# Vertical charcoal smoker: product brief

**Who it is for**
- Home cooks who smoke meat and fish for a party, in a garden without gas or mains power.

**What it must do**
- Cook at 110 to 120 °C for hours in the smoke of charcoal and wood chips. The cook can read and trim the heat from outside.
- Offer at least 0.40 m² of cooking surface, for food up to 80 mm high.
- Carry 8 kg on any cooking level. Each level draws forward at least 150 mm, loaded, without tipping.
- Take 4.5 litres or more of ordinary briquettes (50 × 50 × 30 mm) in one fill.
- Let the cook tend fuel, chips and ash with little loss of cooking heat.
- Leave fumes a way out at every setting.
- Let every door lift off for cleaning, without tools and wherever any other door stands.
- Allow bare hands on door grips and the smoke outlet's control. Gloves are acceptable elsewhere.

**Limits**
- With doors shut: 600 mm wide, 600 mm deep, 1,400 mm high.
- 28 kg empty, carried by two people.
- At least 200 mm between the hot body and the ground.
- Stands shut on a 10° slope, empty or loaded.
- Lives outdoors in rain; walls near the fire reach 300 °C.
- Food surfaces comply with Regulation (EC) 1935/2004.

**Business**
- 30,000 a year.
- Factory cost up to €65, for a shop price of €199.
- The maker is a general metal-goods firm with laser cutting, machining, tube and wire work, presses, brakes, roll forming, welding and painting. Its suppliers cast, forge, mould, plate, enamel, and make springs, glass and standard hardware.

---

## What the brief asks of the structure

I take 100 N on each cooking level, which covers 8 kg with some to spare. Four loaded levels, a 25 kg smoker and 2 kg of charcoal come to about 665 N, or 166 N a leg. Two carriers share 25 × 9.81 / 2 = 123 N each, so each lifting handle is sized for 125 N.

## Fitting 0.40 m² into a 600 mm footprint

| Question | Chosen | Alternative, and why it loses |
|---|---|---|
| Cooking surface | four grates, 355 × 329: 0.467 m² | Two levels need 450 square each. With 45 for tracks and walls and 137 for the feet, that is 632 wide. Three of the chosen grates give only 0.35 m² |
| Access | two doors | One tall door bares 362 × 859 = 0.31 m² to tend the fire; the lower opening is 362 × 276 = 0.10 m² |
| Skin | 0.8 mm steel | 1.2 mm on 1.5 m² of skin adds 4.7 kg, making 29.7 kg |
| Cabinet material | coated low-carbon steel | Stainless sheet costs three to four times as much per kilogram, against a €65 aim |
| Grate tracks | wire track with a guard above | On the same track without a guard, a grate drawn 150 has its middle 22 ahead of the front bearing, and tips |
| Legs | splayed about 69 each way | Upright legs tip at about atan(178/790) = 13° loaded, before the doors' weight in front takes its share. That leaves too little over 10° |

The cabinet is 400 wide, 356 deep and 898 high, on legs that hold it 232 up. Grates stand 110 apart. The height from a bar's top to the dip in the next grate's side wire is 94.

## Grates that draw out loaded

Each grate has a 5 mm wire frame, one 5 mm cross wire and 17 bars of 3 mm. Pushed in, the cross wire carries about 5/8 of the load over 334 mm: 62.5 × 334 / 8 / 12.3 = 212 MPa.

A dip in each side wire stops the grate after 196. Its rear wire then lies under the guard with 3 mm of play over a 94 mm lever, which allows 1.8° of tilt before the wires give. If the side wires carried the load alone, they would see (9.4 × 230 + 31 × 68) / 12.3 = 350 MPa; the bars share it. I therefore order the wire drawn hard, to yield at 450 MPa. Welding softens it locally, so this needs a load test.

## Fuel, chips and ash behind the lower door

The charcoal stands in a bottomless chamber, 224 × 268 × 93, which holds 5.5 litres. Its 32 mm holes let air in and keep a 50 × 30 briquette in. The chamber stands on a wire grate that slides out 198. Lips on the fire rails reach over the bars' ends and stop the grate tipping.

Ash falls into a pan that draws out underneath while the fire stays put. The chip box slides out below the crossbar. Both therefore leave the upper door shut.

## Draught that can be trimmed but never sealed

Two side shutters open 2 × 2 × 76/360 × π × (42² − 12²) ≈ 4,300 mm². The flue's 56 mm foot has 2,463 mm², so with everything open the flue governs. The shutters close fully in a quarter turn.

In the 58 mm square bore of the chimney, a 52 × 54 plate covers 83%. Past the plate and the shaft's ends, about 520 mm² always stays open. A 40 N spring draws the damper's arm onto a washer: 40 × 0.25 × 6.5 = 65 N mm. That is 1.8 N at the knob, 36 mm out, and well above the few N mm that the arm and knob weigh.

## Doors that seal metal to metal

Each door is a shallow pan with an inner frame that seats on the cabinet's front. A 6.5 mm lip enters the opening. The door stands 0.6 off the hinge post, so it lands on the latch post first and does not bind. Three adjustable toggle latches draw the doors shut. A gasket would add cost and a wearing part; without one, some smoke will leak. Shut, the gap tapers from 0.6 at the hinge post to nothing: 0.6 × 819 + 4 × 0.3 × 362 ≈ 930 mm² round both doors. If the shutters can't hold the heat down against that, the gap must shrink or a gasket go in.

The hinges are upright pins that engage 25 mm, so a door lifts off. A ledge inside the upper door leads drips back over the ash pan. The ledge is 328 wide and the pan 264, so drips from its ends miss the pan. It needs ends shaped to lead them inward, which aren't in the model yet.

The lifting handles are 8 mm rod. Each leg's bend sees 62.5 × 48.5 / 50.3 = 60 MPa.

## Pieces, materials and processes at 30,000 a year

| Pieces | Material | Process, and what it asks |
|---|---|---|
| Walls, top, crossbar (0.8); floor, fire rails (1.0) | DC01 | blanked and pierced in one stroke, folded; bend radius of one thickness, open corners |
| Door frames, uprights, hinge leaves, legs, shutters, runners | DC01, 0.8 to 1.5 | progressive dies, as most repeat within a smoker; flat laps for welding |
| Door skins, rain cap | DC01, 0.8 | shallow draw, then trimmed and pierced |
| Ash pan | enamelling steel DC04ED, 0.8, enamelled | drawn with 16 mm corners and no seams, so it holds fat |
| Charcoal chamber, chip box, lid | DC04ED, enamelled | stamped and folded; 3 mm bends at the chamber's corners, as enamel thins on tighter ones. The chamber's hems still bend at 1, and the box and lid at 0.8; all must be eased likewise |
| Chimney tube | S235, 60 square × 1 | sawn and drilled |
| Grates, tracks, grips | C10C wire | wire former, resistance welding |
| Hinge pins | C10C | cold headed |
| Damper shaft, arm, plate; springs; shutter screws | stainless 304 | headed, blanked or coiled |
| Damper knob | bakelite on a brass bush | moulded |

The body gets heat-resistant black powder after welding. Cooking grates are chromed for food contact.

I buy the latches, thermometer, brass bush, rivets, standard screws, nuts, washers and studs, and the damper's clip. Pressed-in nuts and studs save holding a second spanner inside the cabinet.

## Order of assembly

1. Weld the cabinet, doors and chimney separately, then coat them.
2. Screw on the legs, then the fire rails.
3. Push the damper's shaft through the chimney and screw its plate on from below. Add the spring and clip, then bolt the chimney down.
4. Fit the lifting handles, shutters and latches.
5. Fit out and hang the lower door, then the upper.
6. Hook in the wire tracks. Slide in the ash pan, the charcoal grate with its chamber, the chip box and the cooking grates.

## Check against the brief

| Target | Verdict |
|---|---|
| 110 to 120 °C for hours | To be tested; thermometer in the upper door, three air controls |
| 0.40 m² | Met: 0.467 over the frames |
| Food 80 high | Met over the bars, with 94 or more. The thermometer's stem reaches over the front 7 mm of a grate. Placed 56 higher, it would leave only 34 there, so it enters close under the next grate and leaves 88 |
| 8 kg a level, drawn 150 | Travel met: 196. Strength to be tested; tilt estimated at 4° under 100 N |
| 4.5 litres | Met: 5.5 |
| Fire tended with little heat lost | Layout met; heat loss to be tested |
| Fumes always escape | Met: about 520 mm² stays open |
| Every door lifts off alone | Met. In line with the lower door, the upper hangs 5 mm above and blocks it. Both swing 228°, so the lower can always be turned 90° away first. One door's edge is then 4.8 from the hinge axis and the other's back 1.5, so they pass 3.3 apart as it lifts |
| Bare-hand grips and damper | To be tested; open wire grips centred 64 off the door, knob estimated near 60 °C. Shutter tabs need a glove |
| 600 × 600 × 1,400 | Met: 537 × 530 × 1,272 |
| 28 kg, two carriers | Met: about 25 kg, a handle each side |
| 200 above ground | Met: 232 to the body, 226 under the screw heads |
| 10° slope | To be tested; feet 240 from the middle and weight 790 up give about 17° loaded. Empty, the doors draw the weight further forward, and that angle is still to be worked out |
| Rain and 300 °C | To be tested on the coatings; driven rain can pass under the cap, which must sit lower or reach out further. The shutters' springs and the lower latch's claw need a spring grade rated for the heat there |
| Food contact | To be tested on chrome and enamel |
| €65 | Not costed; parts, coating and labour must be priced before release. Coated steel, one hinge and one frame rail for both doors, and bought latches serve it |

One more point stays open: the doors have no check strap, so one thrown right round stops with its hinge leaf against the side wall. A stop must catch it earlier, yet leave 180° of swing for lifting off.

design.py (build123d, millimetres) builds the pieces and their assembly, and ends with product, the parts list, where each made piece names the folder of its shop programs. Its other words: bodies: what moves as one, the first standing still; joins: how the copies of a body hold; joints: a tree, each at 0 in the pose drawn; stops: copies that meet at the end of a range; followers: pushed along until they touch; springs: their two ends; order: each copy with the way it comes from, and how far; show: about six seconds of the product at work; pushed: stays until it is moved on; carries: the load of its use; yearly: how many are made in a year; spec: the ratings, loads, sizes and flows of such a product. Part 1 of 2:

FILE: design.py
"""Two-door vertical charcoal smoker."""
from math import acos, asin, atan, cos, degrees, hypot, radians, sin, tan

from build123d import *


THIN, MEDIUM, THICK = 0.8, 1.0, 1.5  # sheet; a bend's inner radius is one thickness
CLEAR = {3: 3.4, 4: 4.5, 5: 5.5, 6: 6.6, 8: 8.4, 10: 10.5}  # clearance holes, ISO 273
WIDE = {5: 6.5, 6: 7}  # where holes must meet across bends or welds
RIVET_HOLE = 4.2
ENAMEL_R = 3  # enamel draws thin on a tighter corner
CLINCH = {5: 6.4, 6: 8.7}  # holes of self-clinching nuts

# Cabinet. Heights count from its underside.
WIDTH, DEPTH, HEIGHT = 400, 356, 898
FLOOR_Z, FRAME_W = 20, 19  # FRAME_W: the posts and the top's rim
WALL_H = HEIGHT - 2 * THIN
LAP, RETURN = 15, 10  # spot-welded laps, and the edges turned in round the openings
CROSSBAR_Z, CROSSBAR_H = 316, 40
UPRIGHT_Y, UPRIGHT_Z, UPRIGHT_L, UPRIGHT_W, UPRIGHT_D = 128, 568, 610, 20, 12
LEG_H, LEG_SPLAY, LEG_TOP, LEG_FOOT = 232, 71, 69, 50
LEG_HOLES = [(-36, -16), (-16, -36)]  # from the corner
LIFT_D, LIFT_R, LIFT_Y, LIFT_Z, LIFT_REACH, LIFT_ANGLE = 8, 12, 82, 662, 48.5, 50
LIFT_LEG, LIFT_MOUNT = 60, 32  # a leg's end and the middle of its plate, under the bend
MOUNT, MOUNT_PITCH, CHANNEL = (26, 68), 48, (26, 200, 9)  # every handle has a plate outside the sheet and a channel inside
VENT_Z, SHUTTER_D, SHUTTER_TAB = 120, 100, (25, 19)
VENT_R, VENT_HUB, VENT_ANGLE = 42, 12, 76  # bow-tie openings
PIVOT_D, PIVOT_HEAD, PIVOT_THREAD, PIVOT_SLOT = 8, (14, 3), (5, 8), (1.2, 1.5)  # a shutter's shoulder screw
DRAG_D, DRAG_WIRE, DRAG_L, DRAG_FREE, DRAG_COILS = 11.5, 1.2, 9, 13, 3  # its spring presses with 22 N

# Doors, upper and lower
DOOR_OPEN, DOOR_MOST = 99, 228.5
DOOR_GAP = 0.6  # a door stands off the hinge post, so that it shuts on the latch post without binding
DOOR_SHUT = -DOOR_OPEN - degrees(DOOR_GAP / WIDTH)
DOOR_H, DOOR_Z = (575, 315), (608.5, 158.5)
DOOR_DEPTH, DOOR_RIM, DOOR_BEVEL, DOOR_R = 22, 10, 30, 4
BORDER, LIP = 22, 6.5  # the inner frame, and its lip that enters the opening
TAB_W, TAB_L, TAB_HOLE, TAB_HOLE_AT = 16, 20, 6, 13  # the frame's tabs lie on the bevel, and are plug welded to it
RAIL_TABS, STILE_TABS = (4, 95), ((5, 95), (4, 85))  # count and pitch
DOOR_TRIM = 0.3  # the rim stays behind the inner frame, which seals
STIFFENER_W, STIFFENER_D = 22, 7
LEDGE_Y, LEDGE_W, LEDGE_L, LEDGE_SLOPE = -212, 328, 58, 28
HINGE_Y, KNUCKLE, PIN_D, PIN_L, PIN_R = (170, 78), 31, 6, 56, 0.4  # hinges stand HINGE_Y over and under a door's middle
FRAME_BORE, DOOR_BORE, HINGE_AHEAD, CURL = 6.1, 6.6, 1.5, 290
HINGE_OUT = FRAME_BORE / 2 + THICK
DOOR_W = WIDTH + FRAME_BORE - DOOR_BORE
KEEPER_Y, KEEPER_H = ((154, -154), (0,)), 32
KEEPER_PITCH, KEEPER_IN, SPARE_Y = 16, 9, 52  # rivet holes in the bevel; a spare pair stands higher
KEEPER_LIP, KEEPER_BACK, KEEPER_ANGLE = 7, 3.5, 105
GAUGE_Y, BADGE_Y, BADGE_STUDS = 34, 180, [(-50, 0), (50, 0)]  # the gauge's stem passes over the food, close under a grate
GAUGE_D, BADGE = 66, (120, 36)
HANDLE_X, HANDLE_Y, HANDLE_OUT, ROD_D, ROD_R = 140, 56, 64, 9, 10
ROD_LEG = 44
GRIP_DROP, GRIP_L, GRIP_D, CAP_D, CAP_H, CAP_HOLE = 13, 108, 41, 30, 11, 9.2
CAGE_WIRES, CAGE_D, CAGE_TWIST, CAGE_R = 6, 3.5, 50, [6, 95, 6]

# Adjustable toggle latch, from the cabinet's front edge and the wall
LATCH_PIVOT, LATCH_TRUNNION, LATCH_END, LATCH_TOP = (26, 11), (48, 9), 95, 21.5
LATCH_HOLES, LINK_W, LINK_SWING = [(80, -12), (80, 12)], 24, 11
LINK_L, CLAW_Z = 51, 7.5  # as set, the claw presses 0.2 into its keeper, and its pull passes 2.6 beyond the lever's pivot
CLAW_TOP, CLAW_R, CLAW_HOOK, YOKE = 13, 1.6, 5, (6, 12)  # the claw is a hook of spring strip

# Chimney. Heights count from the cabinet's top.
CHIMNEY_Y, TUBE, TUBE_TOP, FLANGE = 68, 60, 102, 90
FLUE_D, FLANGE_STUDS = 56, [(x, y) for x in (-37, 37) for y in (-30, 30)]
RAIN_W, RAIN_Z, RAIN_RIM, RAIN_H, RAIN_SLOPE, RAIN_R = 80, 122, 5, 20, 32, 2.8
STRAP_W, STRAP_Z, STRAP_HOLE = 14, 91, 3.5  # the straps are plug welded to the tube
PLUG_D, PLUG_HOLES = 2, [(-3.5, 17), (3.5, 17)]  # and to the cap
SHAFT_Z, SHAFT_D, SHAFT_TAIL, SHAFT_END, SHAFT_PLAY = 79, 6, 4, 46, 0.5
SHAFT_FLATS, SEAT_L, PLATE_SCREWS = 5, 54, (-15, 15)  # the plate is screwed to a hexagon on the shaft
ARM_L, ARM_W, ARM_T, QUADRANT, WASHER_T = 36, 18, 2, 27, 1.6
ARM_X = -TUBE / 2 - MEDIUM - WASHER_T
KNOB_D, KNOB_HEAD, KNOB_L, KNOB_RIM, KNOB_R = 9.5, 14, 20, 4, 1.5
KNOB_DRAFT, KNOB_THREAD, INSERT_D, INSERT_L = 0.2, 4, 6, 10  # a moulded-in M4 bush takes the arm's stud
BUTTERFLY = (52, 54)  # leaves a sixth of the bore open
SPRING_D, SPRING_WIRE, SPRING_L, SPRING_FREE, SPRING_COILS = 7, 1, 13, 19, 6  # presses the arm on its washer with 40 N
CLIP_D, CLIP_T = 3.2, 0.6  # E-clip DIN 6799

# Cooking grates and supports
GRATE_Z, GRATE_PITCH, GRATES = 436, 110, 4
GRATE_W, GRATE_L, GRATE_D, GRATE_R = 350, 324, 5, 7
BARS, BAR_PITCH, BAR_D, BAR_L, BAR_BEVEL = 17, 19.5, 3, 330, 0.5
DIP_FROM, DIP_TO, DIP_RAMP, DIP_H = 70, 126, 12, 8  # a dip in each side wire stops the grate at its support
WIRE_D, WIRE_R, TRACK_GAP = 5, 5, 22
GRATE_LIFT, PINCH_Y = 3, 36  # a guard's middle comes down to GRATE_LIFT over a drawn grate's rear wire
SET_DOWN = 0.15  # welded wires sink into each other
HOOK_HOLE, HOOK_DROP, HOOK_TIP, HOOK_BACK, HOOK_FRONT, HOOK_HEEL = 8.5, 26, 14, 7.7, 6.5, 1.5
GRATE_REACH = 20  # the grates' tracks
BOX_TRACK_Z, BOX_REACH, GUARD_REACH, TIE_REACH, BOX_TOE = 273, 108, 99, 69, 1 / 6  # BOX_TOE: the arms' slant in plan
GRATE_HOOK = GRATE_Z - (GRATE_D + WIRE_D) / 2 + HOOK_DROP
BOX_HOOK = BOX_TRACK_Z + HOOK_DROP

# Chip box
BOX_W, BOX_L, BOX_H, BOX_Y, BOX_WINGS = 150, 205, 42, 10, 180
PULL_W, PULL_OUT, PULL_D, PULL_R, PULL_HOLE = 122, 22, 5, 7.5, 5.5
LID_W, LID_GRIP, LID_GRIP_H, LID_SLOT, LID_SLOTS = 166, 160, 13, (32, 4), (84, 48, 2, 4)

# Fire. Heights count from the floor.
RAIL_X, RAIL_FRONT, RAIL_H = 143, -144, 72
RAIL_LIP, RAIL_LIP_ANGLE = 8, 110  # reaches over the ends of the fire bars and keeps the grate from tipping
RAIL_FOOT_HOLE, RAIL_BACK_HOLE = (152, -154), (130, 61)
RUNNER_Z, RUNNER_W, RUNNER_L, GUIDE_Z, PLAY = 55.5, 19, 300, 9, 1.5
EAR_W, EAR_L, CATCH, STOP_BAR = 10, 12, 3.5, 13  # two pegs on that bar hang CATCH below the runners and meet their ears
ASH_W, ASH_L, ASH_H = 264, 324, 45
ASH_R, ASH_FOOT_R, ASH_RIM = 16, 6, 6  # drawn with round corners, so that it holds fat
FIRE_W, FIRE_L, FIRE_D, FIRE_R = 266, 330, 5, 12
FIRE_BARS, FIRE_PITCH, FIRE_BAR_D, FIRE_BAR_L = 17, 18, 3.5, 281
LOOP_D, LOOP_R, LOOP_W, LOOP_H, LOOP_OUT = 5, 7.5, 104, 41, 29
PEG_D, PEG_L, PEG_X, PEG_Y, PEG_BACK_X = 4, 14, 120, 108, 50
CHAMBER_W, CHAMBER_L, CHAMBER_H, CHAMBER_Y = 224, 268, 93, 9
HEM_SHORT = 8  # the chamber's hems stop short of its corners, to clear the brake's die
AIR_D, AIR_PITCH = 32, (50, 41)

LATCH_Z = [z + y for z, ys in zip(DOOR_Z, KEEPER_Y) for y in ys]
HINGE_Z = [z + s * y for z, y in zip(DOOR_Z, HINGE_Y) for s in (1, -1)]
MOUNT_STUDS = [(0, s * MOUNT_PITCH / 2) for s in (1, -1)]
LIFT_MOUNTS, DOOR_MOUNT = [(x, LIFT_Z - LIFT_MOUNT) for x in (-LIFT_Y, LIFT_Y)], (HANDLE_X, HANDLE_Y - MOUNT_PITCH / 2)
LATCH_SCREWS = [(x - DEPTH / 2, z + y) for z in LATCH_Z for x, y in LATCH_HOLES]
FIRE_BAR_Y = [(i - FIRE_BARS // 2) * FIRE_PITCH for i in range(FIRE_BARS)]
LOOP_Y, STOP_Y = FIRE_BAR_Y[0] - LOOP_R - 1, FIRE_BAR_Y[STOP_BAR - 1] - (FIRE_BAR_D + PEG_D) / 2
BEVEL = Pos(DOOR_W / 2, 0, DOOR_RIM) * Rot(0, DOOR_BEVEL, 0) * Pos(-KEEPER_IN, 0, 0)
EAST, NORTH, WEST, SOUTH = 0, 90, 180, 270


def tand(angle):
    return tan(radians(angle))


# Features of sheet and wire. They add to the part that is being built.
def flat(outline, t, plane=Plane.XY, corner=0):
    """A flat of sheet that lies on plane; corner rounds its far corners."""
    with BuildSketch(plane) as sketch:
        Polygon(*outline)
        if corner:
            fillet(sketch.vertices().group_by(Axis.Y)[-1], corner)
    extrude(sketch.sketch, t, dir=plane.z_dir)


def span(x0, x1, y0, y1):
    return [(x0, y0), (x1, y0), (x1, y1), (x0, y1)]


def flange(plane, at, side, width, angle, length, t, r=None, mitre=0, corner=0):
    """A bend on that side of a flat, upward if angle is positive, and the flat beyond. Returns the new flat's plane."""
    root = plane.location * Pos(*at) * Rot(0, 0, side - 90)
    lift = Pos(0, 0, t + (r or t) if angle > 0 else -(r or t))
    with BuildSketch(Plane(root * Rot(90, 0, 0))) as edge:
        Polygon(*span(-width / 2, width / 2, 0, t))
    revolve(edge.sketch, Axis((root * lift).position, Plane(root).x_dir * angle), abs(angle))
    beyond = Plane(root * lift * Rot(angle, 0, 0) * lift.inverse())
    if length:
        flat([(-width / 2, 0), (width / 2, 0), (width / 2 - mitre, length), (mitre - width / 2, length)], t, beyond, corner)
    return beyond


def pierce(places, d, plane=Plane.XY):
    with BuildSketch(plane) as holes:
        with Locations(*places):
            Circle(d / 2)
    extrude(holes.sketch, 2.5, both=True, mode=Mode.SUBTRACT)


def plate(w, l, t, corner):
    with BuildSketch() as sketch:
        RectangleRounded(w, l, corner)
    extrude(sketch.sketch, t)


def tray(w, l, h, t):
    """A bottom with four walls, by outer sizes. Returns the front wall's plane."""
    x, y = w / 2 - 2 * t, l / 2 - 2 * t
    flat(span(-x, x, -y, y), t)
    for at, side, width in ((x, 0), EAST, y), ((0, y), NORTH, x), ((-x, 0), WEST, y), ((0, -y), SOUTH, x):
        wall = flange(Plane.XY, at, side, 2 * width, 90, h - 2 * t, t)
    return wall


def hat(w, depth, y0, y1, t):
    """A top-hat channel with its crown on z = 0."""
    x = w / 2 - 2 * t
    flat(span(-x, x, y0, y1), t)
    for s, side in (1, EAST), (-1, WEST):
        wall = flange(Plane.XY, (s * x, (y0 + y1) / 2), side, y1 - y0, 90, depth - 4 * t, t)
        flange(wall, (0, depth - 4 * t), NORTH, y1 - y0, -90, 10, t)


def bow_tie(plane):
    with BuildSketch(plane) as vent:
        Circle(VENT_R)
        Circle(VENT_HUB, mode=Mode.SUBTRACT)
        with PolarLocations(0, 2):
            Polygon((0, 0), *[(SHUTTER_D, s * SHUTTER_D * tand(90 - VENT_ANGLE / 2)) for s in (-1, 1)], mode=Mode.SUBTRACT)
        fillet(vent.vertices(), 3)
    extrude(vent.sketch, 2, both=True, mode=Mode.SUBTRACT)


def dome(w, l, rim, depth, slope, r, under=0):
    """The room inside a skin that lies `under` the outside of a bevelled pan; it runs on below z = 0."""
    with BuildPart() as part:
        Box(w, l, 2 * depth)
        top = part.faces().sort_by(Axis.Z)[-1]
        chamfer(top.edges(), (depth - rim) / tand(slope), depth - rim, reference=top)
        offset(amount=-r, kind=Kind.INTERSECTION)
        offset(amount=r - under)
    return part.part


def pan(sizes, trim=0):
    add(dome(*sizes))
    add(dome(*sizes, THIN), mode=Mode.SUBTRACT)
    split(bisect_by=Plane.XY.offset(trim))


def bent_wire(path, d, r):
    with BuildPart() as part:
        with BuildLine() as line:
            FilletPolyline(*path, radius=r)
        with BuildSketch(Plane(path[0], z_dir=Vector(path[1]) - Vector(path[0]))):
            Circle(d / 2)
        sweep(path=line.wire())
    return part.part


def straight_wire(d, length, bevel=0):
    with BuildPart() as part:
        Cylinder(d / 2, length)
        if bevel:
            chamfer(part.edges().filter_by(GeomType.CIRCLE), bevel)
    return part.part


def turned(profile, r=0):
    """A round piece from its [radius, z] outline; r rounds the head's rim."""
    with BuildPart() as part:
        with BuildSketch(Plane.XZ) as half:
            Polygon(*profile)
            if r:
                fillet(half.vertices().group_by(Axis.X)[-1], r)
        revolve(axis=Axis.Z)
    return part.part


def both_ends(half):
    """A wire's path from its half at +x."""
    return half + [(-x, y, z) for x, y, z in reversed(half)]


# Cabinet. On side walls and doors, y points up and z outward.
def make_side(hand):
    """hand is 1 for the right wall, which carries the latches, and -1 for the left."""
    inner, front = Plane.XY.offset(-THIN), -hand * (DEPTH / 2 - 2 * THIN)
    post, face = HEIGHT - FRAME_W - FLOOR_Z, FRAME_W - 4 * THIN
    with BuildPart() as part:
        flat(span(front, hand * (DEPTH / 2 + THIN), 0, WALL_H), THIN, inner)
        frame = flange(inner, (front, FLOOR_Z + post / 2), NORTH + 90 * hand, post - 0.6, -90, face, THIN)
        flange(frame, (0, face), NORTH, post - 0.6, -90, RETURN, THIN)
        bow_tie(Plane((0, VENT_Z, 0)))
        pierce([(0, VENT_Z)], CLEAR[PIVOT_THREAD[0]])
        pierce([(x, y + v) for x, y in LIFT_MOUNTS for _, v in MOUNT_STUDS], WIDE[6])
        if hand > 0:
            pierce(LATCH_SCREWS, CLEAR[4])
    return part.part


def make_left_side():
    return make_side(-1)


def make_right_side():
    return make_side(1)


def make_back():
    x, lap = WIDTH / 2 - 3 * THIN, WALL_H - FLOOR_Z - 1
    with BuildPart() as part:
        flat(span(-x, x, 0, WALL_H), THIN)
        for s, side in (1, EAST), (-1, WEST):
            flange(Plane.XY, (s * x, WALL_H - lap / 2), side, lap, 90, LAP, THIN)
        pierce([(s * RAIL_BACK_HOLE[0], FLOOR_Z + RAIL_BACK_HOLE[1]) for s in (-1, 1)], CLEAR[5])
    return part.part


def make_top():
    with BuildPart() as part:
        rim = tray(WIDTH + 2 * THIN, DEPTH + 2 * THIN, FRAME_W, THIN)
        flange(rim, (0, FRAME_W - 2 * THIN), NORTH, WIDTH - 2 * FRAME_W - 1, 90, RETURN, THIN, corner=2)
        flue = Plane((0, CHIMNEY_Y - THIN, 0))
        pierce([(0, 0)], FLUE_D, flue)
        pierce(FLANGE_STUDS, CLEAR[6], flue)
    return part.part


def make_floor():
    with BuildPart() as part:
        tray(WIDTH - 2 * THIN, DEPTH, FLOOR_Z, MEDIUM)
        pierce([(s * RAIL_FOOT_HOLE[0], RAIL_FOOT_HOLE[1]) for s in (-1, 1)], CLINCH[5])
    return part.part


def make_crossbar():
    """Stands between the posts, flush with their faces, so that the doors close on it."""
    with BuildPart() as part:
        tray(WIDTH - 2 * FRAME_W, CROSSBAR_H, RETURN + 2 * THIN, THIN)
    return part.part


def make_upright():
    hooks = [BOX_HOOK] + [GRATE_HOOK + i * GRATE_PITCH / 2 for i in range(-1, 2 * GRATES)]  # holes
    with BuildPart() as part:
        hat(UPRIGHT_W, UPRIGHT_D, -UPRIGHT_L / 2, UPRIGHT_L / 2, MEDIUM)
        pierce([(0, z - UPRIGHT_Z + (HOOK_HOLE - WIRE_D) / 2) for z in hooks], HOOK_HOLE)
    return part.part


def make_corner_plate():
    """Closes a corner under the floor and takes a leg's screws."""
    a, b = -MEDIUM - 2 * THICK, -LEG_TOP
    with BuildPart() as part:
        flat([(a, a), (b, a), (b, -LAP), (-LAP, b), (a, b)], THICK)
        for at, side in ((a, (a + b) / 2), EAST), (((a + b) / 2, a), NORTH):
            flange(Plane.XY, at, side, a - b, 90, 12, THICK, corner=2)
        pierce(LEG_HOLES, CLINCH[6])
    return part.part


LEG_LEAN = degrees(atan(LEG_SPLAY / LEG_H))
LEG_FACE = Plane(Rot(90 + LEG_LEAN, 0, 0) * Rot(0, 0, 180))


def make_leg():
    """One face with its top tab and its sole, mirrored about the ridge."""
    slant, outer = hypot(LEG_SPLAY, LEG_H), 2 * THICK
    skew, fold = atan(LEG_SPLAY / slant), degrees(acos(sin(radians(LEG_LEAN)) ** 2))
    heel, heel_flat = (90 + LEG_LEAN) / 2, 2  # the sole turns in by two bends
    setback = outer * tand(heel / 2)
    top, foot = outer * tand(45 - LEG_LEAN / 2), slant - setback - (heel_flat / 2 + setback) / cos(radians(heel))

    def ridge(y):
        return outer * tand(fold / 2) / cos(skew) - LEG_SPLAY * y / slant

    def edge(y):
        return LEG_TOP + (LEG_FOOT - LEG_SPLAY - LEG_TOP) * y / slant

    middle, tab, sole = (top + foot) / 2, edge(top) - ridge(top) - outer, edge(foot) - ridge(foot) - 1.5 * outer
    with BuildPart() as part:
        flat([(ridge(top), top), (edge(top), top), (edge(foot), foot), (ridge(foot), foot)], THICK, LEG_FACE)
        flange(LEG_FACE, (ridge(middle), middle), WEST + degrees(skew), (foot - top) / cos(skew), fold / 2, 0, THICK)
        flange(LEG_FACE, (edge(top) - tab / 2, top), SOUTH, tab, 90 - LEG_LEAN, 25, THICK, mitre=25)
        bevel = flange(LEG_FACE, (edge(foot) - sole / 2, foot), NORTH, sole, heel, heel_flat, THICK)
        flange(bevel, (0, heel_flat), NORTH, sole, heel, 17, THICK, mitre=17)
        mirror(about=Plane((0, 0, 0), z_dir=(1, -1, 0)))
        pierce(LEG_HOLES, WIDE[6])
    return part.part


LIFT_AXIS = THICK + LIFT_D / 2
LIFT_PATH = both_ends([(LIFT_Y, -LIFT_LEG, LIFT_AXIS), (LIFT_Y, 0, LIFT_AXIS), (LIFT_Y, LIFT_REACH * tand(LIFT_ANGLE), LIFT_AXIS + LIFT_REACH)])


def make_lifting_handle():
    return bent_wire(LIFT_PATH, LIFT_D, LIFT_R)


def make_handle_plate():
    with BuildPart() as part:
        plate(*MOUNT, THICK, 6)
        pierce(MOUNT_STUDS, 6)
    return part.part


def make_handle_channel():
    w, l, depth = CHANNEL
    x = w / 2 - 2 * THIN
    with BuildPart() as part:
        flat(span(-x, x, -l / 2, l / 2), THIN)
        for s, side in (1, EAST), (-1, WEST):
            flange(Plane.XY, (s * x, 0), side, l, 90, depth - 2 * THIN, THIN, corner=4)
        pierce(MOUNT_STUDS, WIDE[6])
    return part.part


def make_shutter():
    """A disc with the wall's openings and a tab for a gloved finger."""
    w, out = SHUTTER_TAB
    with BuildPart() as part:
        with BuildSketch():
            Circle(SHUTTER_D / 2)
            Polygon(*span(0, SHUTTER_D / 2 + 2, -w / 2, w / 2))
        extrude(amount=THICK)
        flange(Plane.XY, (SHUTTER_D / 2 + 2, 0), EAST, w, 90, out, THICK, corner=4)
        bow_tie(Plane.XY)
        pierce([(0, 0)], CLEAR[PIVOT_D])
    return part.part


SHOULDER_L = THICK + DRAG_L
PIVOT_TOP = SHOULDER_L + PIVOT_HEAD[1]


def pivot_outline(shank):
    tip, rim = -PIVOT_THREAD[1], PIVOT_HEAD[0] / 2
    return [(0, tip), (shank / 2, tip), (shank / 2, 0), (PIVOT_D / 2, 0), (PIVOT_D / 2, SHOULDER_L), (rim, SHOULDER_L), (rim, PIVOT_TOP), (0, PIVOT_TOP)]


def make_shutter_screw():
    """Its shoulder is drawn tight on the wall, and so fixes the spring's length."""
    with BuildPart() as part:
        add(turned(pivot_outline(PIVOT_THREAD[0]), PIN_R))
        with BuildSketch(Plane.XY.offset(PIVOT_TOP)):
            Rectangle(2 * PIVOT_HEAD[0], PIVOT_SLOT[0])
        extrude(amount=-PIVOT_SLOT[1], mode=Mode.SUBTRACT)
    return part.part


def make_shutter_spring():
    return make_washer(DRAG_D - 2 * DRAG_WIRE, DRAG_D, DRAG_L)


# Doors
def door_sizes(n):
    return DOOR_W, DOOR_H[n], DOOR_RIM, DOOR_DEPTH, DOOR_BEVEL, DOOR_R


def face_holes(n):
    holes = [((DOOR_MOUNT[0], DOOR_MOUNT[1] + y), CLEAR[6]) for _, y in MOUNT_STUDS]
    if n == 0:
        holes += [((0, GAUGE_Y), CLEAR[10])] + [((x, BADGE_Y), CLEAR[3]) for x, _ in BADGE_STUDS]
    return holes


def rivet_pairs(heights):
    return [(0, y + s * KEEPER_PITCH / 2) for y in heights for s in (-1, 1)]


def bevel_holes(n):
    return rivet_pairs([*KEEPER_Y[n], KEEPER_Y[n][0] + SPARE_Y])

def make_door(n):
    with BuildPart() as part:
        pan(door_sizes(n), DOOR_TRIM)
        for at, d in face_holes(n):
            pierce([at], d, Plane.XY.offset(DOOR_DEPTH))
        pierce(bevel_holes(n), RIVET_HOLE, Plane(BEVEL))
    return part.part

def make_upper_door():
    return make_door(0)


def make_lower_door():
    return make_door(1)


def make_border(length, tabs, pitch):
    """A mitred strip of a door's inner frame: a face that meets the cabinet, a lip, and a leg inside the rim with the tabs."""
    x, y0, y1 = length / 2 - 0.3, 3 * THIN, BORDER - THIN
    high = DOOR_RIM - DOOR_R * tand(45 - DOOR_BEVEL / 2) - 2 * THIN
    with BuildPart() as part:
        flat([(y0 - x, y0), (x - y0, y0), (x - y1, y1), (y1 - x, y1)], THIN)
        flange(Plane.XY, (0, y1), NORTH, 2 * (x - BORDER - THIN), -90, LIP - THIN, THIN)
        leg = flange(Plane.XY, (0, y0), SOUTH, 2 * (x - DOOR_R), 90, high, THIN)
        for i in range(tabs):
            tab = flange(leg, ((i - (tabs - 1) / 2) * pitch, high), NORTH, TAB_W, 90 - DOOR_BEVEL, TAB_L, THIN, r=DOOR_R - 2 * THIN, corner=3)
            pierce([(0, TAB_HOLE_AT)], TAB_HOLE, tab)
    return part.part


def make_door_rail():
    return make_border(DOOR_W, *RAIL_TABS)


def make_upper_stile():
    return make_border(DOOR_H[0], *STILE_TABS[0])


def make_lower_stile():
    return make_border(DOOR_H[1], *STILE_TABS[1])


def make_upper_stiffener():
    with BuildPart() as part:
        hat(STIFFENER_W, STIFFENER_D, LEDGE_Y + LAP + 1, DOOR_H[0] / 2 - BORDER - 2, THIN)
        pierce([(0, GAUGE_Y)], CLEAR[10])
    return part.part


def make_lower_stiffener():
    end = DOOR_H[1] / 2 - BORDER - 2
    with BuildPart() as part:
        hat(STIFFENER_W, STIFFENER_D, -end, end, THIN)
    return part.part


def make_drip_ledge():
    with BuildPart() as part:
        flat(span(-LEDGE_W / 2, LEDGE_W / 2, 0, LAP), THIN)
        slope = flange(Plane.XY, (0, 0), SOUTH, LEDGE_W, LEDGE_SLOPE - 90, LEDGE_L, THIN)
        flange(slope, (0, LEDGE_L), NORTH, LEDGE_W, 90 - LEDGE_SLOPE, 9, THIN, corner=2)
    return part.part


RIM_FLAT = DOOR_RIM - THICK * tand(45 - DOOR_BEVEL / 2)  # where a piece on the rim turns onto the bevel


def make_frame_leaf():
    under = Plane.XY.offset(-HINGE_OUT)
    with BuildPart() as part:
        flat(span(-22, 0, -KNUCKLE / 2, KNUCKLE / 2), THICK, under)
        flange(under, (0, 0), EAST, KNUCKLE, CURL, 0, THICK, r=FRAME_BORE / 2)
    return part.part


def make_door_leaf():
    under = Plane.XY.offset(-DOOR_BORE / 2 - THICK)
    with BuildPart() as part:
        flat(span(0, RIM_FLAT - HINGE_AHEAD, -KNUCKLE / 2, KNUCKLE / 2), THICK, under)
        flange(under, (0, 0), WEST, KNUCKLE, CURL, 0, THICK, r=DOOR_BORE / 2)
        flange(under, (RIM_FLAT - HINGE_AHEAD, 0), EAST, KNUCKLE, DOOR_BEVEL - 90, LAP, THICK, corner=2)
    return part.part


PIN = [(0, -2.5), (4.5, -2.5), (4.5, 0), (PIN_D / 2, 0), (PIN_D / 2, PIN_L - 2), (PIN_D / 2 - 0.8, PIN_L), (0, PIN_L)]


def make_hinge_pin():
    return turned(PIN, PIN_R)


def make_keeper():
    with BuildPart() as part:
        flat(span(-RIM_FLAT, -KEEPER_BACK, -KEEPER_H / 2, KEEPER_H / 2), THICK)
        foot = flange(Plane.XY, (-RIM_FLAT, 0), WEST, KEEPER_H, DOOR_BEVEL - 90, LAP + 1, THICK, corner=2)
        flange(Plane.XY, (-KEEPER_BACK, 0), EAST, KEEPER_H, KEEPER_ANGLE, KEEPER_LIP, THICK, corner=2)
        pierce([(s * KEEPER_PITCH / 2, KEEPER_IN - DOOR_RIM + RIM_FLAT) for s in (-1, 1)], RIVET_HOLE, foot)
    return part.part


def make_name_plate():
    with BuildPart() as part:
        plate(*BADGE, MEDIUM, 6)
        pierce(BADGE_STUDS, 3)
    return part.part


ROD_PATH = [(0, -ROD_LEG, THICK + ROD_D / 2), (0, 0, THICK + ROD_D / 2), (0, 0, HANDLE_OUT), (0, -GRIP_DROP - GRIP_L, HANDLE_OUT)]


def make_handle_rod():
    return bent_wire(ROD_PATH, ROD_D, ROD_R)


def cup(under=0):
    """The room inside a skin that lies `under` the outside of a grip's cap; it runs on past the mouth."""
    with BuildPart() as part:
        with Locations((0, 0, -CAP_H)):
            Cylinder(CAP_D / 2 - under, 2 * (CAP_H - under))
        fillet(part.edges().sort_by(Axis.Z)[-1], 3 * MEDIUM - under)
    return part.part


def make_handle_cap():
    with BuildPart() as part:
        add(cup())
        add(cup(MEDIUM), mode=Mode.SUBTRACT)
        split(bisect_by=Plane.XY.offset(-CAP_H))
        pierce([(0, 0)], CAP_HOLE)
    return part.part


def cage_path():
    """A bow whose straight ends lie inside the caps, CAGE_TWIST apart round the grip."""
    r, twist = (CAP_D - CAGE_D) / 2 - MEDIUM, radians(CAGE_TWIST / 2)
    x, y, knee, end = r * cos(twist), r * sin(twist), GRIP_L / 2 - CAP_H - 1.5, GRIP_L / 2 - 3 * MEDIUM
    rise, run, bow = (GRIP_D - CAGE_D) / 2 - x, hypot(y, knee), CAGE_R[1]
    slope = atan(run / (bow - rise)) - acos(bow / hypot(run, bow - rise))  # of the tangent from a knee to the bow
    return [(x, -y, end), (x, -y, knee), (x + run * tan(slope), 0, 0), (x, y, -knee), (x, y, -end)]


def make_handle_wire():
    return bent_wire(cage_path(), CAGE_D, CAGE_R)


# Chimney
def make_chimney_tube():
    with BuildPart() as part:
        with BuildSketch(Plane.XY.offset(THICK)):
            RectangleRounded(TUBE, TUBE, 2 * MEDIUM)
            RectangleRounded(TUBE - 2 * MEDIUM, TUBE - 2 * MEDIUM, MEDIUM, mode=Mode.SUBTRACT)
        extrude(amount=TUBE_TOP - THICK)
        for s, d in (-1, SHAFT_D), (1, SHAFT_TAIL):
            pierce([(0, STRAP_Z)], STRAP_HOLE, Plane.XZ.offset(s * TUBE / 2))
            pierce([(0, STRAP_Z)], STRAP_HOLE, Plane.YZ.offset(s * TUBE / 2))
            pierce([(0, SHAFT_Z)], d + SHAFT_PLAY, Plane.YZ.offset(s * TUBE / 2))
    return part.part


def make_chimney_flange():
    with BuildPart() as part:
        plate(FLANGE, FLANGE, THICK, 3)
        pierce([(0, 0)], FLUE_D)
        pierce(FLANGE_STUDS, 6)
    return part.part


RAIN_CAP = RAIN_W, RAIN_W, RAIN_RIM, RAIN_H, RAIN_SLOPE, RAIN_R
RAIN_SLOPES = [Plane(Rot(0, 0, 90 * i) * Pos(0, -RAIN_W / 2, RAIN_RIM) * Rot(RAIN_SLOPE, 0, 0)) for i in range(4)]


def make_rain_cap():
    with BuildPart() as part:
        pan(RAIN_CAP)
        for slope in RAIN_SLOPES:
            pierce(PLUG_HOLES, PLUG_D, slope)
    return part.part


def make_cap_strap():
    roof = RAIN_Z + RAIN_RIM + (RAIN_W / 2 - TUBE / 2 + MEDIUM) * tand(RAIN_SLOPE) - THIN / cos(radians(RAIN_SLOPE))
    end = roof - STRAP_Z - 2 * MEDIUM * tand(45 - RAIN_SLOPE / 2)
    with BuildPart() as part:
        flat(span(-STRAP_W / 2, STRAP_W / 2, -6, end), MEDIUM)
        flange(Plane.XY, (0, end), NORTH, STRAP_W, 90 - RAIN_SLOPE, 11, MEDIUM, corner=2)
    return part.part


def make_damper_quadrant():
    """Its two ears stop the arm, open and shut."""
    a, ear = ARM_W / 2 - MEDIUM, 10
    with BuildPart() as part:
        flat(span(-a, QUADRANT, -QUADRANT, a), MEDIUM)
        flange(Plane.XY, (-a, ear / 2 - QUADRANT), WEST, ear, 90, 3, MEDIUM)
        flange(Plane.XY, (QUADRANT - ear / 2, a), NORTH, ear, 90, 3, MEDIUM)
        pierce([(0, 0)], SHAFT_D + 1.5)
    return part.part


def make_damper_arm():
    with BuildPart() as part:
        with BuildSketch():
            with Locations((0, -ARM_L / 2)):
                SlotCenterToCenter(ARM_L, ARM_W, rotation=90)
        extrude(amount=ARM_T)
        pierce([(0, 0)], SHAFT_D + 0.1)
        pierce([(0, -ARM_L)], KNOB_THREAD)
    return part.part


SHAFT_MID = ARM_T - ARM_X  # along the shaft, from under its head to the middle of the tube
SHAFT_L, CLIP_AT = SHAFT_MID + SHAFT_END, SHAFT_MID + TUBE / 2 + SPRING_L
SEAT_FROM, SEAT_TO = SHAFT_MID - SEAT_L / 2, SHAFT_MID + SEAT_L / 2
SHAFT = [(0, -2), (4.5, -2), (4.5, 0), (SHAFT_D / 2, 0), (SHAFT_D / 2, SEAT_TO), (SHAFT_TAIL / 2, SEAT_TO), (SHAFT_TAIL / 2, SHAFT_L), (0, SHAFT_L)]
KNOB = [(0, 0), (KNOB_D / 2 - KNOB_DRAFT, 0), (KNOB_D / 2, KNOB_L - KNOB_RIM), (KNOB_HEAD / 2, KNOB_L - KNOB_RIM), (KNOB_HEAD / 2, KNOB_L), (0, KNOB_L)]


def make_damper_shaft():
    with BuildPart() as part:
        add(turned(SHAFT, PIN_R))
        with BuildSketch(Plane.XY.offset(SEAT_FROM)):
            Circle(SHAFT_D)
            RegularPolygon(SHAFT_FLATS / 2, 6, major_radius=False, mode=Mode.SUBTRACT)
        extrude(amount=SEAT_L, mode=Mode.SUBTRACT)
        with BuildSketch(Plane.XY.offset(CLIP_AT - 0.05)):
            Circle(SHAFT_D)
            Circle(CLIP_D / 2, mode=Mode.SUBTRACT)
        extrude(amount=CLIP_T + 0.05, mode=Mode.SUBTRACT)
        for x in PLATE_SCREWS:
            cross_pin((0, SHAFT_MID + x), 3, SHAFT_D, Mode.SUBTRACT)
    return part.part


def make_damper_knob():
    with BuildPart() as part:
        add(turned(KNOB, KNOB_R))
        add([FLIP * make_knob_insert(), make_stud(KNOB_THREAD, INSERT_L)], mode=Mode.SUBTRACT)
    return part.part


def make_knob_insert():
    """The knurl keeps it from turning in the knob, the waist from pulling out."""
    with BuildPart() as part:
        with BuildSketch():
            Circle(INSERT_D / 2)
            Circle(KNOB_THREAD / 2, mode=Mode.SUBTRACT)
            with PolarLocations(INSERT_D / 2, 12):
                Rectangle(0.6, 0.6, rotation=45, mode=Mode.SUBTRACT)
        extrude(amount=-INSERT_L)
        with Locations((0, 0, -INSERT_L / 2 - 1)):
            add(make_washer(INSERT_D - 1, INSERT_D + 1, 2), mode=Mode.SUBTRACT)
    return part.part


def make_damper_plate():
    with BuildPart() as part:
        plate(*BUTTERFLY, MEDIUM, 2)
        pierce([(x, 0) for x in PLATE_SCREWS], CLEAR[3])
    return part.part


def make_damper_spring():
    return make_washer(SPRING_D - 2 * SPRING_WIRE, SPRING_D, SPRING_L)


# Grates and their supports. A frame's ends are butt welded under a bar; drawn with a gap
def grate_path():
    x, y = GRATE_W / 2, GRATE_L / 2
    dip = [(x, DIP_TO, 0), (x, DIP_TO - DIP_RAMP, -DIP_H), (x, DIP_FROM + DIP_RAMP, -DIP_H), (x, DIP_FROM, 0)]
    return both_ends([(0.1, y, 0), (x, y, 0), *dip, (x, -y, 0)])


def make_grate_frame():
    return bent_wire(grate_path(), GRATE_D, GRATE_R)


def make_grate_cross_wire():
    return straight_wire(GRATE_D, GRATE_W - GRATE_D)


def make_grate_bar():
    return straight_wire(BAR_D, BAR_L, BAR_BEVEL)


def support_path(reach, toe):
    """A track with a hook at each end: the tip bears behind an upright's face, the heel before it."""
    x = UPRIGHT_Y
    hook = [(x, HOOK_TIP, MEDIUM + WIRE_D / 2), (x, 0, HOOK_BACK), (x, 0, -HOOK_FRONT), (x, -HOOK_DROP, -HOOK_HEEL)]
    return both_ends([*hook, (x - toe * reach, -HOOK_DROP, -reach)])


def guard_path(reach, toe, *middle):
    """The upper wire of a track, which keeps what slides from tipping."""
    x, y = UPRIGHT_Y - WIRE_D, TRACK_GAP - HOOK_DROP
    return both_ends([(x + toe * (WIRE_D - 0.5), y, -1), (min(x, UPRIGHT_Y - toe * reach), y, -reach), *middle])


def grate_guard_path():
    """Its middle holds a drawn grate level. It rises again as steeply as the grate's dip, so that the grate lifts out over its stop."""
    y, drop = TRACK_GAP - HOOK_DROP, TRACK_GAP - WIRE_D - GRATE_D - GRATE_LIFT
    return guard_path(GRATE_REACH, 0, (PINCH_Y + drop * DIP_RAMP / DIP_H, y, -GRATE_REACH), (PINCH_Y, y - drop, -GRATE_REACH))


def make_grate_support():
    return bent_wire(support_path(GRATE_REACH, 0), WIRE_D, WIRE_R)


def make_grate_guard():
    return bent_wire(grate_guard_path(), WIRE_D, WIRE_R)


def make_box_support():
    return bent_wire(support_path(BOX_REACH, BOX_TOE), WIRE_D, WIRE_R)


def make_box_guard():
    return bent_wire(guard_path(GUARD_REACH, BOX_TOE), WIRE_D, WIRE_R)


def make_support_tie():
    return straight_wire(WIRE_D, TRACK_GAP - WIRE_D)


# Chip box
def make_chip_box():
    x, y, wall = BOX_W / 2 - 2 * THIN, BOX_L / 2 - 2 * THIN, BOX_H - 4 * THIN
    with BuildPart() as part:
        flat(span(-x, x, -y, y), THIN)
        for s, side in (1, EAST), (-1, WEST):
            face = flange(Plane.XY, (s * x, 0), side, 2 * y, 90, wall, THIN)
            flange(face, (0, wall), NORTH, 2 * y, -90, (BOX_WINGS - BOX_W) / 2 - THIN, THIN, corner=4)
            flange(Plane.XY, (0, s * y), side + 90, 2 * x, 90, wall + 2 * THIN, THIN)
        pierce([(s * PULL_W / 2, BOX_H / 2 + (PULL_HOLE - PULL_D) / 2 - 0.05) for s in (-1, 1)], PULL_HOLE, Plane.XZ.offset(BOX_L / 2))
    return part.part


def make_box_lid():
    x, y = LID_W / 2, BOX_L / 2 - 3 * THIN - 0.6
    with BuildPart() as part:
        flat(span(-x, x, -y, y), THIN)
        for s, side in (1, NORTH), (-1, SOUTH):  # lips that locate it in the box
            flange(Plane.XY, (0, s * y), side, BOX_W - 6, -90, 8, THIN, corner=2)
        with BuildSketch():
            with GridLocations(*LID_SLOTS):
                SlotOverall(*LID_SLOT)
            with GridLocations(LID_W - 28, BOX_L - 24, 2, 2):
                Circle(2)
        extrude(amount=THIN, mode=Mode.SUBTRACT)
    return part.part


# The pull passes through the front wall and is welded there and to the bottom
PULL_PATH = both_ends([(PULL_W / 2, THIN + PULL_R, THIN - BOX_H / 2), (PULL_W / 2, THIN + PULL_R, 0), (PULL_W / 2, -PULL_OUT, 0)])
LID_GRIP_PATH = both_ends([(LID_GRIP / 2, 0, 0), (LID_GRIP / 2, 0, LID_GRIP_H)])


def make_box_pull():
    return bent_wire(PULL_PATH, PULL_D, PULL_R)


def make_lid_grip():
    return bent_wire(LID_GRIP_PATH, BAR_D, 1.5 * BAR_D)


# Fire
def make_right_rail():
    """Stands on the floor: a foot and a front edge turned outward, a lip and a rear flange turned inward."""
    front, back, low, high = RAIL_FRONT + 2 * MEDIUM, DEPTH / 2 - 2 * MEDIUM, 2 * MEDIUM, RAIL_H - 2 * MEDIUM
    middle = (low + high) / 2
    with BuildPart() as part:
        flat(span(front, back, low, high), MEDIUM, Plane.YZ)
        flange(Plane.YZ, (front, middle), WEST, high - low, 90, 5, MEDIUM, corner=2)
        flange(Plane.YZ, (back, middle), EAST, high - low, -90, 21, MEDIUM, corner=2)
        flange(Plane.YZ, ((front + back) / 2, high), NORTH, back - front, -RAIL_LIP_ANGLE, RAIL_LIP, MEDIUM, corner=3)
        flange(Plane.YZ, ((front + back) / 2, low), SOUTH, back - front, 90, 0, MEDIUM)
        flat(span(low, 18, RAIL_FOOT_HOLE[1] - 9, back), MEDIUM)
        pierce([(RAIL_FOOT_HOLE[0] - RAIL_X, RAIL_FOOT_HOLE[1])], WIDE[5])
        pierce([(RAIL_BACK_HOLE[0] - RAIL_X, RAIL_BACK_HOLE[1])], WIDE[5], Plane.XZ.offset(-back))
    return part.part


def make_left_rail():
    return make_right_rail().mirror(Plane.YZ)


def make_runner():
    """A channel: its upper flange carries the charcoal grate and has an ear at each end, its lower one guides the ash pan."""
    low, high = GUIDE_Z + MEDIUM, RUNNER_Z - 2 * MEDIUM
    end, shelf = RUNNER_L / 2, RUNNER_W - 2 * MEDIUM
    with BuildPart() as part:
        flat(span(-end, end, low, high), MEDIUM, Plane.YZ)
        top = flange(Plane.YZ, (0, high), NORTH, RUNNER_L, 90, shelf, MEDIUM)
        for x in -end, end - EAR_L:
            flat(span(x, x + EAR_L, shelf, shelf + EAR_W), MEDIUM, top, corner=2)
        flange(Plane.YZ, (0, low), SOUTH, RUNNER_L, 90, RAIL_X - ASH_W / 2 - PLAY - 2 * MEDIUM, MEDIUM, corner=2)
    return part.part


def basin(under=0, rim=ASH_RIM):
    """The room inside a skin that lies `under` the outside of the upturned ash pan; it runs on below the rim."""
    with BuildPart() as part:
        plate(ASH_W - 2 * under, ASH_L - 2 * under, ASH_H - under, ASH_R - under)
        fillet(part.edges().group_by(Axis.Z)[-1], ASH_FOOT_R - under)
        with BuildSketch(Plane.XY.offset(THIN - under)):
            RectangleRounded(ASH_W + 2 * rim, ASH_L + 2 * rim, ASH_R + rim)
        extrude(amount=-10)
        fillet(part.faces().filter_by(Plane.XY).sort_by(Axis.Z)[1].inner_wires()[0].edges(), 4 * THIN + under)
    return part.part


def make_ash_pan():
    with BuildPart() as part:
        add(basin())
        add(basin(THIN, 2 * ASH_RIM), mode=Mode.SUBTRACT)
        split(bisect_by=Plane.XY)
    return part.part


FIRE_PATH = both_ends([(0.1, FIRE_W / 2, 0), (FIRE_L / 2, FIRE_W / 2, 0), (FIRE_L / 2, -FIRE_W / 2, 0)])
# The handle's feet run back under all the bars to the frame, and carry the grate between them
LOOP_PATH = both_ends([(LOOP_W / 2, (FIRE_L - FIRE_D) / 2 - LOOP_Y, 0), (LOOP_W / 2, 0, 0), (LOOP_W / 2, 0, LOOP_H), (LOOP_W / 2, -LOOP_OUT, LOOP_H)])


def make_fire_frame():
    return bent_wire(FIRE_PATH, FIRE_D, FIRE_R)


def make_fire_bar():
    return straight_wire(FIRE_BAR_D, FIRE_BAR_L, BAR_BEVEL)


def make_fire_handle():
    return bent_wire(LOOP_PATH, LOOP_D, LOOP_R)


def make_fire_peg():
    return straight_wire(PEG_D, PEG_L)

def make_chamber_half():
    """A side wall and an end wall, hemmed at both edges."""
    y, waist = CHAMBER_H / 2 - 2 * MEDIUM, CHAMBER_H - 12
    side, end = CHAMBER_L / 2 - ENAMEL_R - MEDIUM, CHAMBER_W - 2 * ENAMEL_R - 3 * MEDIUM
    with BuildPart() as part:
        flat(span(-side, side, -y, y), MEDIUM)
        face = flange(Plane.XY, (side, 0), EAST, 2 * y, -90, end, MEDIUM, r=ENAMEL_R)
        flange(face, (0, end), NORTH, waist, -90, 12, MEDIUM, r=ENAMEL_R, corner=2)
        for s in -1, 1:
            flange(Plane.XY, (-HEM_SHORT / 2, s * y), s * NORTH, 2 * side - HEM_SHORT, 180, 4, MEDIUM)
            flange(face, (s * y, end / 2), NORTH - s * 90, end - 2 * HEM_SHORT, 180, 4, MEDIUM)
        pierce(GridLocations(*AIR_PITCH, 5, 2).locations, AIR_D)
        pierce(GridLocations(*AIR_PITCH, 4, 2).locations, AIR_D, Plane(face.location * Pos(0, (end + MEDIUM) / 2) * Rot(0, 0, 90)))
    return part.part


# Bought parts
def cheeks(outline, inner, outer):
    """An [x, z] outline, from y = inner to outer on both sides."""
    for start in inner, -outer:
        flat(outline, outer - inner, Plane.XZ.offset(start))


def cross_pin(at, d, length, mode=Mode.ADD):
    with Locations((at[0], 0, at[1])):
        Cylinder(d / 2, length, rotation=(90, 0, 0), mode=mode)

def make_latch_base():
    (x, z), tail = LATCH_PIVOT, LATCH_HOLES[0][0]
    with BuildPart() as part:
        flat(span(x - 12, tail, -9, 9), THICK)
        flat(span(tail - 6, tail + 6, -17, 17), THICK)
        cheeks([(x - 4, 0), (x + 12, 0), (x + 4, z + 4), (x - 4, z + 4)], 3.5, 5)
        cross_pin(LATCH_PIVOT, 4, 15)
        pierce(LATCH_HOLES, CLEAR[4])
    return part.part


def make_latch_lever():
    nose, web = LATCH_PIVOT[0] - LATCH_PIVOT[1] + THICK, LATCH_TOP - THICK
    with BuildPart() as part:
        cheeks([(nose, web), (20, 9), (24, 5.5), (52, 4.5), (62, THICK), (70, THICK), (LATCH_END, 15), (LATCH_END, web)], 5.2, 6.7)
        flat(span(nose, LATCH_END, -6.7, 6.7), THICK, Plane.XY.offset(web))
        cross_pin(LATCH_PIVOT, 4.1, 20, Mode.SUBTRACT)
        cross_pin(LATCH_TRUNNION, 6.1, 20, Mode.SUBTRACT)
    return part.part


def make_latch_link():
    """A yoke on two M3 rods; nuts on both sides of the trunnion set its length."""
    x, z = LATCH_TRUNNION
    rods = [(s * (LINK_W / 2 - 1.5), z) for s in (-1, 1)]
    with BuildPart() as part:
        cheeks(span(*YOKE, z - 2, CLAW_TOP - THIN), 0, LINK_W / 2 + 0.5)
        cross_pin(LATCH_TRUNNION, 6, LINK_W + 4)
        with BuildSketch(Plane.YZ.offset(YOKE[1])):
            with Locations(*rods):
                Circle(1.5)
        extrude(amount=x)
        with BuildSketch(Plane.YZ.offset(x - 5), Plane.YZ.offset(x + 2.6)):
            with Locations(*rods):
                RegularPolygon(2.75, 6, major_radius=False)
        extrude(amount=2.4)
    return part.part


def make_latch_claw():
    """A hook of spring strip on the link's yoke: it gives as the lever goes over centre, and keeps the door pulled shut."""
    strip, lean = Plane.XY.offset(CLAW_TOP - THIN), KEEPER_ANGLE - 90
    knee = LATCH_TRUNNION[0] - LINK_L - (CLAW_TOP - THIN - CLAW_R - CLAW_Z) * tand(lean) + CLAW_R / cos(radians(lean))
    with BuildPart() as part:
        flat(span(knee, YOKE[1], -LINK_W / 2, LINK_W / 2), THIN, strip)
        flange(strip, (knee, 0), WEST, LINK_W, -KEEPER_ANGLE, CLAW_HOOK, THIN, r=CLAW_R, corner=2)
    return part.part


def make_gauge():
    """Bimetal thermometer with an M10 x 1 boss."""
    r = GAUGE_D / 2
    with BuildPart() as part:
        add(turned([(0, -42), (2.5, -42), (2.5, -16), (5, -16), (5, 0), (r, 0), (r, 9), (r - 4, 13), (r - 6, 13), (r - 6, 10), (0, 10)]))
        with BuildSketch(Plane.XY.offset(10)):
            with PolarLocations(r - 10, 19, -45, 285):
                Rectangle(5, 0.8)
        extrude(amount=-0.3, mode=Mode.SUBTRACT)
        with BuildSketch(Plane.XY.offset(10)):
            Circle(3)
            Polygon((-1.5, 1.5), (-14, -14), (1.5, -1.5))
        extrude(amount=1)
    return part.part


def make_screw(d, length):
    head, high = {3: (5.6, 2.4), 4: (8, 3.1), 5: (9.5, 3.7), 6: (12, 4.6)}[d]
    with BuildPart() as part:
        add(turned([(0, -length), (d / 2, -length), (d / 2, 0), (head / 2, 0), (head / 2, high), (0, high)]))
        fillet(part.edges().sort_by(Axis.Z)[-1], 0.55 * high)
        with BuildSketch(Plane.XY.offset(high)):
            Rectangle(d, d / 5)
            Rectangle(d / 5, d)
        extrude(amount=-high / 2, mode=Mode.SUBTRACT)
    return part.part


def make_nut(d, flats, high):
    with BuildPart() as part:
        with BuildSketch():
            RegularPolygon(flats / 2, 6, major_radius=False)
            Circle(d / 2, mode=Mode.SUBTRACT)
        extrude(amount=high)
    return part.part


def make_washer(bore, d, t):
    return turned(span(bore / 2, d / 2, 0, t))


def make_clinch_nut(d, body, high):
    return turned([(d / 2, -0.9), (CLINCH[d] / 2, -0.9), (CLINCH[d] / 2, 0), (body / 2, 0), (body / 2, high), (d / 2, high)])


def make_stud(d, length):
    return turned(span(0, d / 2, 0, length))


def make_rivet(d, grip):
    head, high = 0.875 * d, 0.6 * d
    with BuildPart() as part:
        with BuildSketch(Plane.XZ):
            with BuildLine():
                Polyline((head, 0), (d / 2, 0), (d / 2, -grip), (head, -grip))
                TangentArc((0, high), (head, 0), tangent=(1, 0))
                TangentArc((0, -grip - high), (head, -grip), tangent=(1, 0))
                Line((0, high), (0, -grip - high))
            make_face()
        revolve(axis=Axis.Z)
    return part.part


def make_clip():
    with BuildPart() as part:
        add(make_washer(CLIP_D, 7, CLIP_T))
        with Locations((0, -CLIP_D, 0)):
            Box(0.85 * CLIP_D, 2 * CLIP_D, 2, mode=Mode.SUBTRACT)
    return part.part


def about(point, turn):
    return Pos(*point) * turn * Pos(*point).inverse()


# Places
STAND, FLIP = Rot(90, 0, 0), Rot(0, 180, 0)
cabinet = Pos(0, 0, LEG_H)
floor = cabinet * Pos(0, 0, FLOOR_Z)
left, right = walls = [cabinet * Rot(0, 0, a) * Pos(0, -WIDTH / 2, 0) * STAND for a in (-90, 90)]
rear = cabinet * Pos(0, DEPTH / 2 + THIN, 0) * STAND
corners = [cabinet * Pos(x * (WIDTH / 2 - THIN), y * DEPTH / 2, 0) * Rot(0, 0, 90 * i) for i, (x, y) in enumerate([(1, 1), (-1, 1), (-1, -1), (1, -1)])]
hinge = (-WIDTH / 2 - HINGE_OUT, -DEPTH / 2 - DOOR_GAP - HINGE_AHEAD, 0)
swing = about(hinge, Rot(0, 0, -DOOR_OPEN))
upper, lower = doors = [swing * cabinet * Pos(0, -DEPTH / 2 - DOOR_GAP, z) * STAND for z in DOOR_Z]
handles = [door * Pos(HANDLE_X, HANDLE_Y, DOOR_DEPTH) for door in doors]
mounts = [door * Pos(*DOOR_MOUNT, DOOR_DEPTH) for door in doors] + [wall * Pos(*at) for wall in walls for at in LIFT_MOUNTS]
grips = [handle * Pos(0, -GRIP_DROP - GRIP_L / 2, HANDLE_OUT) * Rot(-90, 0, 0) for handle in handles]
latches = [right * Pos(-DEPTH / 2, z, 0) for z in LATCH_Z]
chimney = cabinet * Pos(0, CHIMNEY_Y, HEIGHT)
straps = [chimney * Rot(0, 0, 90 * i) * Pos(0, TUBE / 2 - MEDIUM, STRAP_Z) * STAND for i in range(4)]
damper = chimney * Pos(0, 0, SHAFT_Z) * Rot(0, 0, -90) * STAND  # z points left along the shaft
butterfly = chimney * Pos(0, 0, SHAFT_Z - SHAFT_FLATS / 2 - MEDIUM)  # shut
grates = [cabinet * Pos(0, 0, GRATE_Z + i * GRATE_PITCH) for i in range(GRATES)]
box_hooks = [wall * Pos(0, BOX_HOOK, -THIN - UPRIGHT_D) for wall in walls]
grate_hooks = [wall * Pos(0, GRATE_HOOK + i * GRATE_PITCH, -THIN - UPRIGHT_D) for i in range(GRATES) for wall in walls]
box = cabinet * Pos(0, BOX_Y, BOX_TRACK_Z + WIRE_D / 2 + THIN - BOX_H)
fire = floor * Pos(0, 0, RUNNER_Z + FIRE_D / 2)
chamber = fire * Pos(0, CHAMBER_Y, FIRE_D / 2 + FIRE_BAR_D + CHAMBER_H / 2)
pegs = [(x, y, FIRE_BAR_D) for x in (-PEG_X, PEG_X) for y in (-PEG_Y, PEG_Y)] + [(x, FIRE_L / 2, 0) for x in (-PEG_BACK_X, PEG_BACK_X)]
pegs += [(x, STOP_Y, -FIRE_D - CATCH) for x in (-PEG_X, PEG_X)]

if __name__ == "__main__":
    leg, corner_plate, upright, lifting_handle, shutter = make_leg(), make_corner_plate(), make_upright(), make_lifting_handle(), make_shutter()
    door_rail, upper_stile, lower_stile, keeper = make_door_rail(), make_upper_stile(), make_lower_stile(), make_keeper()
    frame_leaf, door_leaf, hinge_pin = make_frame_leaf(), make_door_leaf(), make_hinge_pin()
    handle_plate, handle_rod, handle_cap, handle_wire = make_handle_plate(), make_handle_rod(), make_handle_cap(), make_handle_wire()
    channel, latch_base, latch_lever, latch_link, strap = make_handle_channel(), make_latch_base(), make_latch_lever(), make_latch_link(), make_cap_strap()
    grate_frame, cross_wire, grate_bar = make_grate_frame(), make_grate_cross_wire(), make_grate_bar()
    grate_support, grate_guard = make_grate_support(), make_grate_guard()
    box_support, box_guard, tie = make_box_support(), make_box_guard(), make_support_tie()
    runner, fire_bar, peg, chamber_half = make_runner(), make_fire_bar(), make_fire_peg(), make_chamber_half()
    screw_m6, screw_m5, screw_m4, screw_m3 = make_screw(6, 12), make_screw(5, 8), make_screw(4, 8), make_screw(3, 6)
    nut_m6, nut_m5, nut_m4, nut_m3 = make_nut(6, 10, 5.2), make_nut(5, 8, 4.7), make_nut(4, 7, 3.2), make_nut(3, 5.5, 2.4)
    clinch_m6, clinch_m5, stud_m6, stud_m3 = make_clinch_nut(6, 11, 4), make_clinch_nut(5, 8.7, 2), make_stud(6, 10), make_stud(3, 12)
    keeper_rivet, washer_m5 = make_rivet(4, THIN + THICK), make_washer(5.3, 10, 1)
    shutter_screw, shutter_spring, latch_claw = make_shutter_screw(), make_shutter_spring(), make_latch_claw()

    def stiles(n):
        return [doors[n] * Rot(0, 0, a) * Pos(0, -DOOR_W / 2, 0) for a in (-90, 90)]

    leg_holes = [corner * Pos(*at) for corner in corners for at in LEG_HOLES]
    latch_holes = [right * Pos(*at) for at in LATCH_SCREWS]
    vents = [wall * Pos(0, VENT_Z, 0) for wall in walls]
    knuckles = [left * Pos(DEPTH / 2 + DOOR_GAP + HINGE_AHEAD, z, HINGE_OUT) for z in HINGE_Z]
    foot_holes = [floor * Pos(s * RAIL_FOOT_HOLE[0], RAIL_FOOT_HOLE[1], 0) for s in (-1, 1)]
    back_holes = [rear * Pos(s * RAIL_BACK_HOLE[0], FLOOR_Z + RAIL_BACK_HOLE[1], 0) for s in (-1, 1)]
